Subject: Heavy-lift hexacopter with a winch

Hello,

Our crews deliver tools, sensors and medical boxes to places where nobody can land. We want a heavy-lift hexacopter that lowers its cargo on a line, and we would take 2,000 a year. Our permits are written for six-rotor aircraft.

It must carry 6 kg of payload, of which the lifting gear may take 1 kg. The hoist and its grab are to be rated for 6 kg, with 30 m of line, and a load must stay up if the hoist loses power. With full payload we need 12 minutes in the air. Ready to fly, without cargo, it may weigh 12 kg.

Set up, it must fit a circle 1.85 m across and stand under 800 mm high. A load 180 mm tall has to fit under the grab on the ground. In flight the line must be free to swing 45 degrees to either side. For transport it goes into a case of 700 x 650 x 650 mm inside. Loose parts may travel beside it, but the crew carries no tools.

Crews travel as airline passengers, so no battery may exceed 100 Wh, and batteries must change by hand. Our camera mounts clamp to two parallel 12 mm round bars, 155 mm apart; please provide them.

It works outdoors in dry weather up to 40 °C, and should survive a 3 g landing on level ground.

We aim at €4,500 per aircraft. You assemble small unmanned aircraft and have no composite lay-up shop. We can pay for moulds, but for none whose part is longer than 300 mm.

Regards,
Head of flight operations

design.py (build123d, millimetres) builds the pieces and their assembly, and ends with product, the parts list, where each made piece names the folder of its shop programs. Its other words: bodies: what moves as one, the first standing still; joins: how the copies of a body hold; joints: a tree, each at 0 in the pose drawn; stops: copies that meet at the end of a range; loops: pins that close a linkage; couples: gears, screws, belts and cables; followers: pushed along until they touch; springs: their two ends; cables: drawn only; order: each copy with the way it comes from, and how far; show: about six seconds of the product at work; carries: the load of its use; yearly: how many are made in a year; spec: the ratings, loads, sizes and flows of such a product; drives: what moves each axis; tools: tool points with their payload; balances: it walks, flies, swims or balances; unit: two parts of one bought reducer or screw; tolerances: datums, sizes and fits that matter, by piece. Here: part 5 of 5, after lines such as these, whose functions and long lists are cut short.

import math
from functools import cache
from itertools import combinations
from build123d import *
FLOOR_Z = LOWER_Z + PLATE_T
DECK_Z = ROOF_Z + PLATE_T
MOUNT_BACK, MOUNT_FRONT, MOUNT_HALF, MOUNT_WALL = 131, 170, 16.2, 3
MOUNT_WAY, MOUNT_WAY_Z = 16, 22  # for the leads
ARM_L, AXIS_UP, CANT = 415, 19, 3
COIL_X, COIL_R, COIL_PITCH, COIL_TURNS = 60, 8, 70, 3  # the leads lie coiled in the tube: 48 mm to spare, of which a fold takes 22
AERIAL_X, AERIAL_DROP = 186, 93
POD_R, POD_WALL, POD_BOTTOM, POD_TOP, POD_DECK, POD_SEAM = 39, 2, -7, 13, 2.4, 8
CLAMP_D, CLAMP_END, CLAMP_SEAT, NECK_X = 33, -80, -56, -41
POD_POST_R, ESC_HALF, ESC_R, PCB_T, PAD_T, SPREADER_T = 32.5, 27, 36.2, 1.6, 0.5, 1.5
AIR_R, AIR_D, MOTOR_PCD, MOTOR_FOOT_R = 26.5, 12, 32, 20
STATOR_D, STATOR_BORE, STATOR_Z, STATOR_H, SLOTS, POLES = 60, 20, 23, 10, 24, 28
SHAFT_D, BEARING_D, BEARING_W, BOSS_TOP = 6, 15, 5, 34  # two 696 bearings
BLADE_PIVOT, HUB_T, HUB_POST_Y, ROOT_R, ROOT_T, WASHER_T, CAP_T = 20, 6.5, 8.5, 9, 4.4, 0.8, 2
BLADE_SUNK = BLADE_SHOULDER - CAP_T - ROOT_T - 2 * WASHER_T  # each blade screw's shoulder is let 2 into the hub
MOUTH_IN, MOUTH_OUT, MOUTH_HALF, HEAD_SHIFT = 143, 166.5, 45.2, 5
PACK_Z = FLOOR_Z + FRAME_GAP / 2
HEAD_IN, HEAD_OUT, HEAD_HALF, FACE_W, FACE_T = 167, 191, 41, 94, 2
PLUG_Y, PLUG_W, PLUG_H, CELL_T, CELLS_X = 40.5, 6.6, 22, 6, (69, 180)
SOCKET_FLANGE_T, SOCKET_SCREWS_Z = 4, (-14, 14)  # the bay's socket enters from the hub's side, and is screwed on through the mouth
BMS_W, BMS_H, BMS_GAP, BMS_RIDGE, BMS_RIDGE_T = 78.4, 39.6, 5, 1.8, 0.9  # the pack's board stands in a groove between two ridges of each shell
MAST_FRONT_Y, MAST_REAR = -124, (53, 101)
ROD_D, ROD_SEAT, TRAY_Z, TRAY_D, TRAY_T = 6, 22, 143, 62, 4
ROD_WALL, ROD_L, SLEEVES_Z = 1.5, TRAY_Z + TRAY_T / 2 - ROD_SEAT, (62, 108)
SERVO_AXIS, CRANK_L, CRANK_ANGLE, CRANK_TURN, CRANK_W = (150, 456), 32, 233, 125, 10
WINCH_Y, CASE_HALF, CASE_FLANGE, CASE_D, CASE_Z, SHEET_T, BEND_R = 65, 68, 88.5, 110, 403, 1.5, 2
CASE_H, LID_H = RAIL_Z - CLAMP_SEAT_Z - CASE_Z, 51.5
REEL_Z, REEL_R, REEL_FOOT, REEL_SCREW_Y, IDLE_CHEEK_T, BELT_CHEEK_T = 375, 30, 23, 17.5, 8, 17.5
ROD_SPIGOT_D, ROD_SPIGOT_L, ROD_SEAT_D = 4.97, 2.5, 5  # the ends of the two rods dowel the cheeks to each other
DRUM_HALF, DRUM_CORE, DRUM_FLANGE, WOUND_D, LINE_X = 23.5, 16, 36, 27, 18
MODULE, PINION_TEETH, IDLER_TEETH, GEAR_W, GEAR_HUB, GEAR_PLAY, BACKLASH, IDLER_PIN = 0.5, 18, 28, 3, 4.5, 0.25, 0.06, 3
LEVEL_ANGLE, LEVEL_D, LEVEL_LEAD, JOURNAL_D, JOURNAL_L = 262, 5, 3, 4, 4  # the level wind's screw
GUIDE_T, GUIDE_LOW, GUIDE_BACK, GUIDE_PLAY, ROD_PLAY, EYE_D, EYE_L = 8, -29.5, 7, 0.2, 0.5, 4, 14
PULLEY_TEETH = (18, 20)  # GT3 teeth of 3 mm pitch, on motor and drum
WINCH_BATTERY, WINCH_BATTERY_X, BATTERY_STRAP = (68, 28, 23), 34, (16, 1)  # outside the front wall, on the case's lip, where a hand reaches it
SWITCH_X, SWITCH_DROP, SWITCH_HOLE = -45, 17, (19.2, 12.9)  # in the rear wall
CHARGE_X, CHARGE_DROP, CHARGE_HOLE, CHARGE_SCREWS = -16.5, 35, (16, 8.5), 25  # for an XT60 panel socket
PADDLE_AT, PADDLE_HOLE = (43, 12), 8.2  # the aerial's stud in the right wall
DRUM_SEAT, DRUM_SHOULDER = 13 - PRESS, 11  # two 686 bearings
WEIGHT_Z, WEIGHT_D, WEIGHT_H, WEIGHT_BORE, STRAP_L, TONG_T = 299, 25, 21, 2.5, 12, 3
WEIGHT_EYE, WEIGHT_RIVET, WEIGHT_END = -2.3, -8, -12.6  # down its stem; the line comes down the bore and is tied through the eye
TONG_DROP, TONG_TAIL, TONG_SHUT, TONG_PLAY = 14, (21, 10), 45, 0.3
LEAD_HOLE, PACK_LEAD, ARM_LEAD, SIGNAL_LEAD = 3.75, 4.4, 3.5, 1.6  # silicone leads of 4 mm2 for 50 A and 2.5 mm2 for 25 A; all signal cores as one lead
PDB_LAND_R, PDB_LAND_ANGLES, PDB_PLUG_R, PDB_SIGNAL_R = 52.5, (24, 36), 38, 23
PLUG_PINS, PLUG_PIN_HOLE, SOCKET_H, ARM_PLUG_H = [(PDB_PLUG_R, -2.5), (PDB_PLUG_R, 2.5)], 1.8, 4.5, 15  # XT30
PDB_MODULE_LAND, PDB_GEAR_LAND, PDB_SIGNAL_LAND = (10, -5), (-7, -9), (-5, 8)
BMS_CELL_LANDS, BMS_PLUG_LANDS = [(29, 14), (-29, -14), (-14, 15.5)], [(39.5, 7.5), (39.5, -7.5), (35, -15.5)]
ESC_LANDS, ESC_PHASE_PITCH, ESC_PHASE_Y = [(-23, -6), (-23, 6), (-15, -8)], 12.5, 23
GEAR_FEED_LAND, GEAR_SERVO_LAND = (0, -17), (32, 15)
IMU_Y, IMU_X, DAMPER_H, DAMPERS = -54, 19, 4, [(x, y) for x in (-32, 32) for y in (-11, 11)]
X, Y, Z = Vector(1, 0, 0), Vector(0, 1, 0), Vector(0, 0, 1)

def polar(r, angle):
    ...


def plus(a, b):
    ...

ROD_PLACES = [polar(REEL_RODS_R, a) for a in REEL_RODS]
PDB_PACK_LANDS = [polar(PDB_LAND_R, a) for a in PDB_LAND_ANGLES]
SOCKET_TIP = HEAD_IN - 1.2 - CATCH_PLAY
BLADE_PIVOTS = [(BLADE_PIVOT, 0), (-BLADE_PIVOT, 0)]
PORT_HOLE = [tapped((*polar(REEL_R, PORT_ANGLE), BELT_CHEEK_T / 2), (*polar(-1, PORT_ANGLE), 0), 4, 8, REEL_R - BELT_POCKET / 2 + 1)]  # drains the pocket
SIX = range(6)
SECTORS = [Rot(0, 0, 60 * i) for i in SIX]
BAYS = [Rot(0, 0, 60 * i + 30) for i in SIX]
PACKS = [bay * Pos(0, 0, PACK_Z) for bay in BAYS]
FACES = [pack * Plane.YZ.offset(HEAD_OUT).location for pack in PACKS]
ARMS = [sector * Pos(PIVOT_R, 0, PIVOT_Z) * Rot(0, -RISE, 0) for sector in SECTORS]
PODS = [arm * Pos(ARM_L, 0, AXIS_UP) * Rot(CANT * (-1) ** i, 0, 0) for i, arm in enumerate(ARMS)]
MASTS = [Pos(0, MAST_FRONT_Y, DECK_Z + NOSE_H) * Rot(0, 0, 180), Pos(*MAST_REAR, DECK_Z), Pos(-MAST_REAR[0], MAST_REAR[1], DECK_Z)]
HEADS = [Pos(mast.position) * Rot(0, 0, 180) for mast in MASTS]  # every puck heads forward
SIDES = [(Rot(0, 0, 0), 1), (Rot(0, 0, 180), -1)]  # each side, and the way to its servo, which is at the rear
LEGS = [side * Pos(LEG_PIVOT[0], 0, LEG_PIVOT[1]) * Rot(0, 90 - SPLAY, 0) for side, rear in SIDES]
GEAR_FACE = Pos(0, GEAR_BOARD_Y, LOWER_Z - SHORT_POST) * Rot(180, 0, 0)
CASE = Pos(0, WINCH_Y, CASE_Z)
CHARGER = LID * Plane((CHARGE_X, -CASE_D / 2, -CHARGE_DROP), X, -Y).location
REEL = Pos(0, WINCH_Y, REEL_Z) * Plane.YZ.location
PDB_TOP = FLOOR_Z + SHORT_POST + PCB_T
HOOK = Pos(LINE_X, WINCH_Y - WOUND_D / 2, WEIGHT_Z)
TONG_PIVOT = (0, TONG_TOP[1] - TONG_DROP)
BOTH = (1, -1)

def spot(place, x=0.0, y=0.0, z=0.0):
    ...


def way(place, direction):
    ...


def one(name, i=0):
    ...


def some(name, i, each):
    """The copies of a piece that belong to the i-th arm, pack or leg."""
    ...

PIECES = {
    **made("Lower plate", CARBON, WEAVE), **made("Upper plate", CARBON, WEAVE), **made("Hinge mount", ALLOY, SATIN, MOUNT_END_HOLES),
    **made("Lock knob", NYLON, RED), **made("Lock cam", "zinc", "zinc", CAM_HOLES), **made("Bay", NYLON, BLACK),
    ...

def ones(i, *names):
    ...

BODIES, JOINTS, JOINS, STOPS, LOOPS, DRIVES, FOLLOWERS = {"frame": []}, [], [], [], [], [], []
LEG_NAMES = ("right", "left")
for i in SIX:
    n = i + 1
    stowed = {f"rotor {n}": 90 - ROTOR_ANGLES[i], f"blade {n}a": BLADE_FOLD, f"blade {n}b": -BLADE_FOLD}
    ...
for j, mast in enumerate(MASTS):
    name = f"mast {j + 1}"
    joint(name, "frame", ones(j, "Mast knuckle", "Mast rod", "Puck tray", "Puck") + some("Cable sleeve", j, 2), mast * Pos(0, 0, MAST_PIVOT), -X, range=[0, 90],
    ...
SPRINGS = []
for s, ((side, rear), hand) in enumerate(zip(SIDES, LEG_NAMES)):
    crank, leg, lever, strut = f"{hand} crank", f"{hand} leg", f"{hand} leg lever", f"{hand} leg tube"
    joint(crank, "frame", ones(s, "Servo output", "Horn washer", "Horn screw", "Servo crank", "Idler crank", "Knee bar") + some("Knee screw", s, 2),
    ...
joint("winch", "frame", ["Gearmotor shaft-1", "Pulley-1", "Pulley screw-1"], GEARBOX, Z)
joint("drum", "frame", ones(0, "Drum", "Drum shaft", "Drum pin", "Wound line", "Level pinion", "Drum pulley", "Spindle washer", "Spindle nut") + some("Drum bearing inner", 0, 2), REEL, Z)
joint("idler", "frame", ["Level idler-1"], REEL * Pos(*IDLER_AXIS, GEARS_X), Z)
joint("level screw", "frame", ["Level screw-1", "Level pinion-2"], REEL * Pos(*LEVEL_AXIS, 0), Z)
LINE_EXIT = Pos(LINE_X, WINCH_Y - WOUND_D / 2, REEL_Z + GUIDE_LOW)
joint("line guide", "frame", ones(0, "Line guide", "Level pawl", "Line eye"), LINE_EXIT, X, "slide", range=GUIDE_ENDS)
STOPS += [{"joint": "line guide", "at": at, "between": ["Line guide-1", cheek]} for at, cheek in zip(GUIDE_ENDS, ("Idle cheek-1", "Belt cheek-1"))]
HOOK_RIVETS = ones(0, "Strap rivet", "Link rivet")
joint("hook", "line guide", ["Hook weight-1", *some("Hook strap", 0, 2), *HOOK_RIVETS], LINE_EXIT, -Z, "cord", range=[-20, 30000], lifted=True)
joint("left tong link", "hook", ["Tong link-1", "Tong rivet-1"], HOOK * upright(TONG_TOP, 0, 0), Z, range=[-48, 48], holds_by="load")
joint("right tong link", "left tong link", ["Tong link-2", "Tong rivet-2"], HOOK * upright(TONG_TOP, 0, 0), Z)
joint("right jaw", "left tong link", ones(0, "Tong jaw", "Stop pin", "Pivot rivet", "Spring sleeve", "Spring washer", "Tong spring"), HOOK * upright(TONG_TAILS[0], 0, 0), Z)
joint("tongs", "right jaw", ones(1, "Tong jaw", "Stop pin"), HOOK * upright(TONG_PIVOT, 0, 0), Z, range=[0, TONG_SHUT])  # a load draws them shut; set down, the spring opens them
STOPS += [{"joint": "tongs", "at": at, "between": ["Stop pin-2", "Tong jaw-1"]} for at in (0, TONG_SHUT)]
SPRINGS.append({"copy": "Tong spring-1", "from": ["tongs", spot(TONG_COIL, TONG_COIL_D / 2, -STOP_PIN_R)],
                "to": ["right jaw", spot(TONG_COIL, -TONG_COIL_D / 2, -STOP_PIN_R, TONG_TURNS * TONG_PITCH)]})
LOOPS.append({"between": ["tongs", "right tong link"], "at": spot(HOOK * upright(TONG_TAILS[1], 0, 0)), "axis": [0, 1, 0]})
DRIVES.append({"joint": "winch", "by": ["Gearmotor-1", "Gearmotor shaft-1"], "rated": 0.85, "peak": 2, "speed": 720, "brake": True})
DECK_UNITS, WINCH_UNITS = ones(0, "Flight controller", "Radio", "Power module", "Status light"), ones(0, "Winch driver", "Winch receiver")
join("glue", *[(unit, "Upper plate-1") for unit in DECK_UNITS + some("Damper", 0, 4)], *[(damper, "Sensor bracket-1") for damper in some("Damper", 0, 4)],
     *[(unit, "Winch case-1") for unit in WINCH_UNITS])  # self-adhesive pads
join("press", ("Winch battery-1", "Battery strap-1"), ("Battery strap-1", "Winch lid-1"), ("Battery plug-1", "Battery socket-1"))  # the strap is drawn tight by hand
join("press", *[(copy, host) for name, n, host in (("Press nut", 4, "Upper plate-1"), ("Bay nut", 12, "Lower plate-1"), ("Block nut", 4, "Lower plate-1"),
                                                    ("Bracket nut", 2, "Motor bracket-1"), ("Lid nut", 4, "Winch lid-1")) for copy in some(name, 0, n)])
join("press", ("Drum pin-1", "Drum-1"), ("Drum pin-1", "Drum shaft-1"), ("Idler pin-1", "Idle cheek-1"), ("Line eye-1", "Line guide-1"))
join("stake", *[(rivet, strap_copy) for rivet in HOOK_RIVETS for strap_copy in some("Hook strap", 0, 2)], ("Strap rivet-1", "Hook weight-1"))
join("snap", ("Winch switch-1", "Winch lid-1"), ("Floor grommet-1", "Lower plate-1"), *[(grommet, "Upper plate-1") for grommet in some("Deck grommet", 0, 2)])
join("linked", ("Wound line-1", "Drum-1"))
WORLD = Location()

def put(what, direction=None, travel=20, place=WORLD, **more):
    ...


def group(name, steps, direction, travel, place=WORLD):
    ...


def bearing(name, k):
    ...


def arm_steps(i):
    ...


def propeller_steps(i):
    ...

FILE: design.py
def pack_steps(i):
    """Cells, board and plug are soldered together in a jig, with both sides of the board open, and laid into the shell as one. No lead goes to the face."""
    pack = PACKS[i]
    face = [put(one("Pack face", i)), put(one("Keymat", i), -X, 10, pack)]
    steps = [put(one("Lower pack shell", i)), put(ones(i, "Cells", "Pack board", "Pack plug"), Z, 45), put(one("Upper pack shell", i), Z, 45), *group(f"face {i + 1}", face, X, 15, pack)]
    return group(f"pack {i + 1}", steps, X, 110, pack)


def retract_steps(s):
    side, rear = SIDES[s]
    back, front = rear * Y, -rear * Y
    plates, links, knee, pins, stops, stop_screws = (some(name, s, 2) for name in ("Retract plate", "Retract link", "Knee screw", "Link screw", "Crank stop", "Stop screw"))
    plate_screws, servo_screws, clamps = some("Retract screw", s, 6), some("Servo screw", s, 4), some("Rail clamp", 5 + s, 2)
    bushes = some("Crank bush", s, 2)
    front_plate = [put(plates[1]), put(bushes[1], back, 10, side), put(one("Down-lock nut", s), front, 10, side)]
    moves = [(bushes[0], front), (stops[0], front), (stop_screws[0], back), (some("Servo post", s, 2), back), (servo_screws[:2], front),
             (ones(s, "Servo", "Servo output"), back), (servo_screws[2:], back), (one("Servo crank", s), front), (one("Horn washer", s), front), (one("Horn screw", s), front),
             (ones(s, "Retract block", "Leg axle"), front), (plate_screws[:3], back), (some("Arm buffer", s, 2), X), (one("Leg socket", s), front), (one("Knee bar", s), front),
             (links[0], back), ([knee[0], pins[0]], back), (one("Idler crank", s), front), (links[1], front), ([knee[1], pins[1]], front),
             (stops[1], front)]
    return [put(plates[0]), *[put(what, direction, 60, side) for what, direction in moves], *group(f"front plate {s + 1}", front_plate, front, 20, side),
            put([*plate_screws[3:], stop_screws[1]], front, 20, side), put(ones(s, "Down-lock plunger", "Down-lock ball"), front, 20, side), put(one("Gear rail", s), Y, 160),
            put(clamps[0], -Y, 30, side), put(clamps[1], Y, 30, side), put(some("Clamp screw", 5 + s, 2), X, 15, side),
            *[put(cap, end * Y, 15, side) for cap, end in zip(some("Rail cap", 2 + s, 2), BOTH)]]


def leg_steps(s):
    leg = LEGS[s]
    skid = [put(one("Skid tee", s)), put(one("Skid tube", s), Y, 305, leg), *[put(cap, end * Y, 25, leg) for cap, end in zip(some("Skid cushion", s, 2), BOTH)]]
    steps = [put(one("Leg tube", s)), put(one("Spring collar", s), X, 230, leg), put(ones(s, "Collar screw", "Spring clip"), -Y, 15, leg), put(one("Clip screw", s), -Y, 15, leg),
             *group(f"skid {s + 1}", skid, X, 40, leg), put(one("Clamp lever", s), -Y, 15, leg)]
    return [*group(f"leg {s + 1}", steps, X, 45, leg), put(one("Leg lever", s), Y, 15, leg), put(one("Leg spring", s), Z, 20, leg)]


def foot_steps(j):
    mast = MASTS[j]
    steps = [put(one("Mast foot", j)), put(one("Mast knuckle", j), Z), put(one("Mast rivet", j), X, 20, mast), put(one("Mast collar", j), Z, 30)]
    return [*group(f"mast foot {j + 1}", steps, Z, 10), put(some("Foot screw", j, 2), Z, 12), put(some("Foot nut", j, 2), -Z, 8)]


def mast_steps(j):
    return [put(one("Mast rod", j), Z), *[put(sleeve, Z, 100) for sleeve in some("Cable sleeve", j, 2)], put(one("Puck tray", j), Z), put(one("Puck", j), Z)]


def hinge_steps(i):
    sector, washers = SECTORS[i], some("Pivot washer", i, 2)
    return [*group(f"arm {i + 1}", arm_steps(i), X, 30, sector), put(washers[0], Y, 5, sector), put(one("Pivot bolt", i), Y, 50, sector), put(washers[1], -Y, 10, sector),
            put(one("Pivot nut", i), -Y, 10, sector), put(one("Arm plug", i), Z)]


def bay_steps(i):
    """The socket already hangs on its leads from the power board. It is lowered into the duct, pushed out through its window and screwed on from the mouth."""
    back = [round(v * (SOCKET_TIP - MOUTH_IN + 0.2), 3) for v in way(BAYS[i], -X)]
    return [put(one("Bay", i), Z, 50), put(one("Bay socket", i), path=[back, [0, 0, 45]]), put(some("Bay socket screw", i, 2), X, 30, BAYS[i])]


def rail_steps(s):
    side, clamps = SIDES[s][0], some("Rail clamp", s, 5)
    return [put(one("Payload rail", s)), *[put(clamp, Y, 290) for clamp in clamps], put(some("Clamp screw", s, 5), X, 15, side),
            *[put(cap, end * Y, 15, side) for cap, end in zip(some("Rail cap", s, 2), BOTH)]]


DRUM_STEPS = [put("Drum-1"), put("Drum shaft-1", X, 60), put("Drum pin-1", Z), put("Wound line-1", in_place="wound")]
GUIDE_STEPS = [put("Line guide-1"), put("Line eye-1", -Z), put(["Reel rod-1", "Level screw-1"], X, 70), put("Level pawl-1", Y)]
REEL_STEPS = [put("Idle cheek-1"), put("Idler pin-1", -X), put(bearing("Drum", 0), X), *group("drum", DRUM_STEPS, X, 70), *group("guide", GUIDE_STEPS, X, 90),
              put(["Reel bridge-1", "Reel rod-2"], X), put(some("Level pinion", 0, 2), -X), put("Idler washer-1", -X), put("Level idler-1", -X), put("Gear cap-1", -X),
              put(some("Rod screw", 0, 3), -X, 25),
              *group("belt cheek", [put("Belt cheek-1"), put(bearing("Drum", 1), -X)], X, 30), put("Drain screw-1", -Vector(PORT_HOLE[0]["along"]), 10, REEL)]
BELT_STEPS = [put("Belt-1", in_place="threaded"),  # the belt hangs slack until the drum's pulley is slid into it
              *[put(copy, X, 25) for copy in ones(0, "Drum pulley", "Spindle washer", "Spindle nut")]]
MOTOR_STEPS = [put("Motor bracket-1"), put(some("Bracket nut", 0, 2), Z), put(["Gearmotor-1", "Gearmotor shaft-1"], -X), put(some("Gearmotor screw", 0, 2), X), put("Pulley-1", X),
               put("Pulley screw-1", Z)]
LID_STEPS = [put("Winch lid-1"), *[put(some("Lid nut", k, 2), -end * X, 5) for k, end in enumerate(BOTH)], put(["Winch switch-1", "Battery socket-1"], Y), put(some("Socket screw", 0, 2), -Y)]
WINCH_STEPS = [put("Winch case-1"), put("Winch aerial-1", X), put("Socket nut-1", -X), *group("gearmotor", MOTOR_STEPS, Z, 60), put(some("Bracket screw", 0, 2), -Z),
               *group("reel", REEL_STEPS, -Z, 10), put(some("Cheek screw", 0, 4), Z, 60), *BELT_STEPS, put("Belt cover-1", X), put(some("Belt cover screw", 0, 3), X, 30),
               put(WINCH_UNITS, Z, 60), *group("lid", LID_STEPS, Z, 60), *[put(some("Lid screw", k, 2), end * X) for k, end in enumerate(BOTH)],
               put("Battery strap-1", in_place="threaded"), put("Winch battery-1", X, 50), put("Battery plug-1", -Y)]
RAIL_STEPS = [put("Crossbar-1"), *[step for s in (0, 1) for step in group(f"rail {s + 1}", rail_steps(s), -Z, 10)], put(some("Crossbar screw", 0, 2), Z)]
HOOK_STEPS = [put("Tong jaw-1"), put("Stop pin-1", Y), *group("second jaw", [put("Tong jaw-2"), put("Stop pin-2", Y)], Y, 20),
              *[put(copy, Y) for copy in ones(0, "Spring sleeve", "Tong spring", "Spring washer", "Pivot rivet", "Tong link")], put("Tong link-2", -Y), put(some("Tong rivet", 0, 2), Y),
              put("Hook strap-1", Y), put("Hook weight-1", Z), put("Hook strap-2", -Y), put(HOOK_RIVETS, Y)]
KNOB_STEPS = [step for i in SIX for step in group(f"knob {i + 1}", [put(one("Lock knob", i)), put(ones(i, "Knob plunger", "Knob ball"), -Z, 10)], Z, 20)]
DECK_STEPS = [put("Upper plate-1"), put(some("Press nut", 0, 4) + some("Wave washer", 0, 6) + some("Deck grommet", 0, 2), -Z, 5), put(some("Lock cam", 0, 6), -Z), *KNOB_STEPS,
              put(some("Knob screw", 0, 6), Z), *foot_steps(1), *foot_steps(2), put(DECK_UNITS + some("Damper", 0, 4), Z), put("Sensor bracket-1", Z),
              put(some("Inertial unit", 0, 2), Z)]
POSTS, POST_SCREWS, BOARD_NUTS = some("Short post", 0, 10), some("Short post screw", 0, 10), some("Board nut", 0, 6)
ORDER = [
    put("Lower plate-1"), put(["Floor grommet-1", *some("Bay nut", 0, 12)], -Z), put(some("Block nut", 0, 4), Z),
    *[step for i in SIX for step in group(f"mount {i + 1}", [put(one("Hinge mount", i)), put(some("Mount dowel", i, 2), -Z)], Z, 20)], put(some("Lower mount screw", 0, 24), -Z),
    *[put(one("Hinge grommet", i), -X, 10, SECTORS[i]) for i in SIX],
    put(POST_SCREWS[:4], -Z), put(POSTS[:4], Z), *group("power board", [put("Power board-1"), put(some("Arm socket", 0, 6), Z)], Z, 20), put(BOARD_NUTS[:4], Z),
    put(POST_SCREWS[4:6], Z), put(POSTS[4:6], -Z), put("Gear board-1", -Z), put(BOARD_NUTS[4:], -Z),
    put(POSTS[6:] + some("Long post", 0, 4), -Z), *group("rail frame", RAIL_STEPS, -Z, 20), put(some("Long post screw", 0, 4), Z, 60),
    *[step for s in (0, 1) for step in group(f"retract {s + 1}", retract_steps(s), X, 60, SIDES[s][0])], put(POST_SCREWS[6:], Z, 60), put(some("Block screw", 0, 4), -Z, 140),
    *[step for i in SIX for step in hinge_steps(i)],
    *[step for i in SIX for step in bay_steps(i)],
    *group("deck", DECK_STEPS, Z, 20), put(some("Upper mount screw", 0, 24), Z), put(some("Bay bolt", 0, 12), Z, 60),
    *group("cover", [put("Cover-1"), *foot_steps(0)], Z, 45), put(some("Cover screw", 0, 4), Z, 30),
    *[step for j in range(3) for step in mast_steps(j)], *leg_steps(0), *leg_steps(1),
    *group("winch", WINCH_STEPS, -Z, 60), put(some("Case screw", 0, 4), -Z), *group("hook", HOOK_STEPS, -Z, 20),
    *[step for i in SIX for step in pack_steps(i)], *[step for i in SIX for step in propeller_steps(i)],
]


# ---------------------------------------------------------------- wiring
def run(body, place, *points):
    return [(body, Vector(spot(place, *p))) for p in points]


def cable(d, colour, *runs):
    """A lead through these points, heading at each from the one before to the one after."""
    stations = [station for part in runs for station in part]
    at = [p for body, p in stations]
    heads = [((at[min(k + 1, len(at) - 1)] - p).normalized() if k < len(at) - 1 else Vector()) + ((p - at[k - 1]).normalized() if k else Vector()) for k, p in enumerate(at)]
    return {"d": d, "finish": f"{colour} rubber", "through": [[body, list(p), [round(v, 4) for v in h.normalized()]] for (body, p), h in zip(stations, heads)]}


def coil(phase):
    """The points of a lead's slack in the arm's tube."""
    return [(COIL_X + COIL_PITCH * step / 8, *plus((0, AXIS_UP), polar(COIL_R, phase + 45 * step - 90))) for step in range(8 * COIL_TURNS + 1)]


CABLES = []

for i in SIX:
    arm = f"arm {i + 1}"
    for k, colour in enumerate(("red", "black", "grey")):
        power, back = k < 2, -BMS_GAP - PCB_T
        z, d = PACK_Z + (0, 5, -4.5)[k], PACK_LEAD if power else SIGNAL_LEAD
        land = PDB_PACK_LANDS[k] if power else (PDB_SIGNAL_R, 0)
        inward = [(*polar(62, 28.5 + 3 * k), z - 1), (*land, PDB_TOP + 5), (*land, PDB_TOP)] if power else [(56, 32.3, z), (42, 12, z), (28, 2, z - 1), (*land, PDB_TOP + 4)]
        CABLES.append(cable(d, colour, run("frame", BAYS[i], (MOUTH_IN - SOCKET_FLANGE_T, PLUG_Y, z), (128, 42, z), (112, 46.5, z), (92, 45, z), (78, 43, z), (*polar(77.5, 30), z), *inward)))  # bay socket to power board
        x, y = BMS_PLUG_LANDS[k]
        CABLES.append(cable(d, colour, run("frame", FACES[i], (x, y if power else y / 1.6, HEAD_IN + 6 - HEAD_OUT), (x, y, back))))  # the plug's straight pins, through the pack board
        x, y = BMS_CELL_LANDS[k]
        CABLES.append(cable(d, colour, run("frame", FACES[i], (x, y, CELLS_X[1] - HEAD_OUT), (x, y, back))))  # the cells' straight posts, through the pack board
        # Power board to speed controller. The three run in a braided sleeve from the mount into the tube, and slide in the socket as the arm folds
        y, z, up = (-2.7, 2.7, 0)[k], PACK_Z + (11.5, 15.5, 18.5)[k], 0 if power else 3.4
        start = [(*PLUG_PINS[k], PDB_TOP + ARM_PLUG_H), (PDB_PLUG_R + 3, y, z - 4)] if power else [(PDB_SIGNAL_R, 0, PDB_TOP + 4), (PDB_SIGNAL_R + 4, 0, z - 10), (44, 0, z)]
        CABLES.append(cable(ARM_LEAD if power else SIGNAL_LEAD, colour,
                            run("frame", SECTORS[i], *start, (56, y / 2, z), (72, 0, z), (90, 0, z), (116, y, PACK_Z + up + 1), (MOUNT_BACK + 1, y, FLOOR_Z + MOUNT_WAY_Z + up)),
                            run(arm, ARMS[i], (2, y, AXIS_UP - 5 + up), (28, y, AXIS_UP - 6 + up), *coil((-24, 24, 0)[k])),
                            run(arm, PODS[i], (CLAMP_END, y, 0), (NECK_X, 1.4 * y, 3.5), (-31, 1.9 * y, 5.5 + up / 3), (*ESC_LANDS[k], PCB_T + up))))
    for k, side, z in ((-1, -1, 7.5), (0, 1, 5), (1, 1, 7.5)):  # the three phases, with a loop that lets the controller be soldered outside the pod
        loop = [(side * x, y, z) for x, y in ((15 + 2 * abs(k), 13), (18, 4), (11, -3), (4, 4), (3 * abs(k), 15))]
        CABLES.append(cable(2.2, "black", run(arm, PODS[i], (k * ESC_PHASE_PITCH, ESC_PHASE_Y, PCB_T), *loop, (3 * k, AIR_R - 3, 8.5), (3 * k, AIR_R - 1, POD_TOP + 1), (3 * k, AIR_R - 1, STATOR_Z - 2))))
# The rear masts fold away from their leads, which draw on a bow of slack under the cover
for j, head in enumerate(HEADS):  # puck, down the mast, in at the cover, to the flight controller
    side = 1 if j == 1 else -1
    down = run(f"mast {j + 1}", head, (0, 28.9, TRAY_Z + 9.6), (0, 38, TRAY_Z + 3), (0, 30, TRAY_Z - 7), (0, 13, TRAY_Z - 11),
               *[(0, 5.2, z + up) for z in SLEEVES_Z[::-1] for up in (17, 12, 2, -3)], (0, 10, 42))
    inward = ([(-6, -135, 38), (-12, MAST_FRONT_Y - 8.5, 20), (-12, MAST_FRONT_Y - 8.5, 12), (-17, -122, 4), (-17, -95, 3), (-8, -76, 2), (0, -50, 2), (0, -34, 4), (0, -28, 6)] if j == 0 else
              [(side * x, y, z) for x, y, z in ((64, 90, 24), (74, 89, 10), (70, 82, 3), (64, 74, 2.6), (58, 65, 4), (52, 53, 15), (49, 39, 24), (48, 24, 24), (46, 13, 17), (40, 8, 11), (32, 8, 9))])
    CABLES.append(cable(3, "black", down, run("frame", Pos(0, 0, DECK_Z), *inward)))
for s, (side, rear) in enumerate(SIDES):
    x = 1 - 2 * s
    CABLES.append(cable(1.4, "black", run(f"arm {3 * s + 1}", ARMS[3 * s], (AERIAL_X - 4, 0, AXIS_UP - 22), (AERIAL_X + 3, 3, AXIS_UP - 19), (AERIAL_X + 3, 11, AXIS_UP - 18),
                                          (AERIAL_X - 26, 11, AXIS_UP - 16), (110, 0, AXIS_UP - 15), (44, 0, 0), (14, 0, 0), (0, 0, -4)),
                        run("frame", side, (143, 0, 506), (132, 0, 516), (116, 6, 524), (96, 4, 540), (76, 0, 542.3), (58, rear * 3, 541), (44, rear * 6, 542), (42, rear * 9, 550), (40, rear * 24, 556), (34, rear * 34, 556))))
    for colour, k in (("red", 0), ("orange", 1), ("brown", -1)):  # three-wire servo lead
        CABLES.append(cable(1.4, colour, run("frame", Pos(0, 0, 1.5 * k), (x * 119.7, 58, 458), (x * 113, 56, 463), (x * 113, 42, 486), (x * 112, 0, 491.5), (x * 104, -36, 490), (x * 70, -62, 472)),
                            run("frame", GEAR_FACE * Pos(x * GEAR_SERVO_LAND[0] + 4 * k, GEAR_SERVO_LAND[1], PCB_T), (6 * x, 0, 18 - 1.5 * k * x), (0, 0, 11))))
    CABLES.append(cable(2, "black", run("frame", Pos(0, 0, DECK_Z), (x * IMU_X, IMU_Y + 13, 14), (x * IMU_X, -28, 12))))
for colour, dx in (("red", -2), ("black", 0), ("orange", 2)):  # power board to gear board
    CABLES.append(cable(1.6, colour, run("frame", Pos(dx, 0, 0), (*PDB_GEAR_LAND, PDB_TOP - PCB_T), (-13, -13, FLOOR_Z), (-15, -17, 490), (-10, -28, 476)),
                        run("frame", GEAR_FACE * Pos(GEAR_FEED_LAND[0] + dx, GEAR_FEED_LAND[1], PCB_T), (0, -3, 13), (0, 0, 6))))
for colour, dx in (("red", 0), ("black", 2.4)):
    CABLES += [cable(2, colour, run("frame", Pos(0, dx - 1.2, 0), (*PDB_MODULE_LAND, PDB_TOP + 6), (24, -12, 532), (41, -14, 545), (44, -14, 552), (50, -14, 553))),
               cable(2, colour, run("frame", CASE * Pos(0, dx, 0), (-13, -12, 13.5), (-12, 0, 26), (-6, 32, 32), (2, 40, 32)))]
CABLES += [cable(3, "grey", run("frame", WORLD, (*PDB_SIGNAL_LAND, PDB_TOP + 4), (-26, 2, 532), (-44, -4, 544), (-42, -6, 554), (-32, -7, 557))),
           cable(2.5, "black", run("frame", Pos(0, 0, DECK_Z), (50, 2, 7), (32, 2, 9))), cable(2.5, "black", run("frame", Pos(0, 0, DECK_Z), (0, 14, 9), (0, 20, 9))),
           cable(2, "black", run("frame", Pos(0, 0, DECK_Z), (60, 25.5, 6), (52, 42, 7), (34, 48, 8))),
           cable(2, "black", run("frame", Pos(0, 0, DECK_Z), (-8, 83.5, 3), (-22, 75, 3), (-36, 68, 3), (-39, 50, 4), (-39, 20, 8), (-32, 2, 10))),
           cable(2, "black", run("frame", CHARGER, (3.6, 0, -14), (3.6, 1.5, -20), (3.6, -3, -26))),  # battery socket to driver
           cable(2, "red", run("frame", CHARGER, (-3.6, 0, -14), (-9, 2, -21)), run("frame", CASE, (-44, 4, 28), (SWITCH_X - 3.5, CASE_D / 2 - 17, LID_H - SWITCH_DROP))),
           cable(2, "red", run("frame", CASE, (SWITCH_X + 3.5, CASE_D / 2 - 17, LID_H - SWITCH_DROP), (-36, 22, 33), (-26, -8, 24), (-20, -16, 13.5))),
           *[cable(1.2, colour, run("frame", CASE, (x, -2, 6), (x, 9, 6))) for colour, x in (("red", -14.5), ("black", -13), ("orange", -11.5))],  # driver to receiver
           cable(2, "grey", run("frame", CASE, (-7, -6, 13.5), (-7, 6, 20), (-7, 36, 24), (-3, 46, 29), (4, 49, 33))),  # encoder
           cable(1.4, "black", run("frame", CASE, (-13, 39, 6), (-8, 45, 6), (10, 46, 7), (40, 45, 11), (CASE_HALF - 7, *PADDLE_AT))),  # receiver to aerial
           *[cable(2, colour, run("frame", CHARGER, (dx, 0, 10.5), (dx + 2.5, 0, 16 - dx / 2), (WINCH_BATTERY_X - WINCH_BATTERY[0] / 2 - CHARGE_X, 0, 17.5 - 0.7 * dx)))
             for colour, dx in (("red", -3.6), ("black", 3.6))],  # plug to battery
           {"d": 0.7, "finish": "#44505a plastic", "through": [["line guide", spot(LINE_EXIT, 0, 0, -GUIDE_LOW), [0, 0, -1]], ["line guide", spot(LINE_EXIT), [0, 0, -1]],
                                                                ["hook", spot(HOOK, 0, 0, WEIGHT_H), [0, 0, -1]], ["hook", spot(HOOK, 0, 0, WEIGHT_EYE), [0, 0, -1]]]}]

SPIN = {f"rotor {i + 1}": (-1) ** i for i in SIX}  # neighbours turn opposite ways
CRANKS = [f"{hand} crank" for hand in LEG_NAMES]


def flying(turns, lift, winch, shut):
    return {**{name: 360 * turns * sense for name, sense in SPIN.items()}, **dict.fromkeys(CRANKS, lift), "winch": winch, "tongs": TONG_SHUT * shut, "left tong link": 32.5 * shut}


def located(places, z, zone, size="H7"):
    """Holes along z that hold their positions within a zone."""
    return [{"at": [round(x, 3), round(y, 3), z], "size": size, "position": zone} for x, y in places]


def cheek_tolerances(face, inward):
    """The rods' seats, from the inner face and the bearing's seat."""
    return {"general": "ISO 2768-mK", "datums": [[0, REEL_R / 2, face], [DRUM_SEAT / 2, 0, face + inward * BEARING_W / 2]],
            "features": located(ROD_PLACES[1:], face + inward * ROD_SPIGOT_L / 2, 0.03)}


TOLERANCES = {"Blade hub": {"general": "ISO 2768-mK", "datums": [[BLADE_PIVOT / 2, 0, 0]], "features": located(BLADE_PIVOTS, HUB_T - BLADE_SUNK / 2, 0.04, "H9")},
              "Blade cap": {"general": "ISO 2768-mK", "datums": [[BLADE_PIVOT / 4, 0, 0]], "features": located(BLADE_PIVOTS, CAP_T / 2, 0.05)},
              "Idle cheek": cheek_tolerances(IDLE_CHEEK_T, -1), "Belt cheek": cheek_tolerances(0, 1)}

product = {
    "name": "Heavy-lift folding hexacopter with winch",
    "yearly": 2000,
    "balances": True,
    "pieces": PIECES,
    "bodies": BODIES,
    "joins": JOINS,
    "joints": JOINTS,
    "stops": STOPS,
    "loops": LOOPS,
    "couples": [{"follows": "drum", "drive": "winch", "ratio": PULLEY_TEETH[0] / PULLEY_TEETH[1], "between": ["Drum pulley-1", "Pulley-1"], "belt": "Belt-1"},
                {"follows": "idler", "drive": "drum", "ratio": -PINION_TEETH / IDLER_TEETH, "between": ["Level idler-1", "Level pinion-1"]},
                {"follows": "level screw", "drive": "idler", "ratio": -IDLER_TEETH / PINION_TEETH, "between": ["Level pinion-2", "Level idler-1"]},
                {"follows": "line guide", "drive": "level screw", "ratio": -LEVEL_LEAD / 360, "between": ["Level pawl-1", "Level screw-1"], "unit": True},
                {"follows": "hook", "drive": "drum", "ratio": math.radians(WOUND_D / 2), "drum": "Drum-1"}],
    "followers": FOLLOWERS,
    "springs": SPRINGS,
    "drives": DRIVES,
    "tolerances": TOLERANCES,
    # The tongs are a gravity hook: shut on the bail by hand before take-off, they carry 1 to 6 kg and let go when the load is set down
    "tools": [{"on": "Tong jaw-1", "at": spot(HOOK, 0, 0, TONG_PIVOT[1] - 30), "payload_kg": 6}],
    "carries": [{"on": ["Tong jaw-1", "Tong jaw-2"], "newtons": 59}],
    # Rails: 44.4 V, up to 150 A, from three pairs of packs in series, through each pack board's switch, plug, bay socket and two 4 mm2 leads to the power board.
    #   The bay sockets are soldered to the power board on the bench, as one loom, and go into their bays from the hub's side.
    #   Each speed controller takes 44.4 V (12 A, 25 A peak, which its shunt enforces) through a 30 A fuse, an XT30 plug and two 2.5 mm2 leads, and its signal lead,
    #   which also carries speed and faults back, through hinge and tube; it feeds its stator by three phase leads, and the pod's two lamps: red on the front arms, green on the others.
    #   The power module takes 44.4 V and gives 9 V 3 A to the flight controller, which feeds inertial units, pucks and status light, and 12 V 2 A to the radio.
    #   The gear board takes 44.4 V and gives each servo 7.4 V 3 A from a regulator of its own, and a pulse, by its three-wire lead. One coaxial lead runs from the radio to each aerial.
    #   The winch has its own 11.1 V battery, strapped to the front wall, plugged into the socket there and charged off the aircraft: a rocker switch in the plus lead, fuse and 10 A bridge in its driver,
    #   5 V to its receiver, whose aerial hangs outside the case, and two leads to the gearmotor, whose worm is the brake. At each switch-on the driver
    #   finds its zero by drawing the weight up to the guide at a tenth of its current; from there it counts the encoder, and stops short of the guide and at 30 m,
    #   with 2 m of dead turns left. It hoists with 100 N at the most. A snagged line is shed by a guarded switch, which pays out past that stop until the end pulls out of the drum.
    #   The packs are charged off the aircraft. A pack closes its pre-charge first, then its discharge switch; its charge switch stays open, as a diode, until the pack
    #   gives current itself, so a flown pack takes none from full ones. The flight controller wakes and asks each bay on a line of its own, and arms only if all agree within 0.5 V.
    #   There is no stop button: a stick command stops the motors, and the button of any pack has the flight controller switch all six off.
    "cables": CABLES,
    "order": ORDER,
    "show": [{"move": flying(2, 0, 0, 0), "seconds": 1, "steady": True}, {"move": flying(6, CRANK_TURN, 0, 0), "seconds": 1.5, "steady": True},
             {"move": flying(9, CRANK_TURN, 720, 0), "seconds": 1.2, "steady": True}, {"move": flying(11, CRANK_TURN, 680, 1), "seconds": 0.7, "steady": True},
             {"move": flying(14, CRANK_TURN, 0, 1), "seconds": 1.2, "steady": True}, {"move": flying(17, 0, 0, 0), "seconds": 1.4, "steady": True}],
    "spec": {"size": [None, None, 727], "grams": 11400, "volts": 44.4, "watts": 2250,  # the sum of the pieces, against an aim of 10500; the watts are for 15.5 kg at take-off
             "loads": [{"on": "Blade hub-1", "newtons": 50, "way": way(PODS[0], Z)}]},  # a rotor's full thrust
}
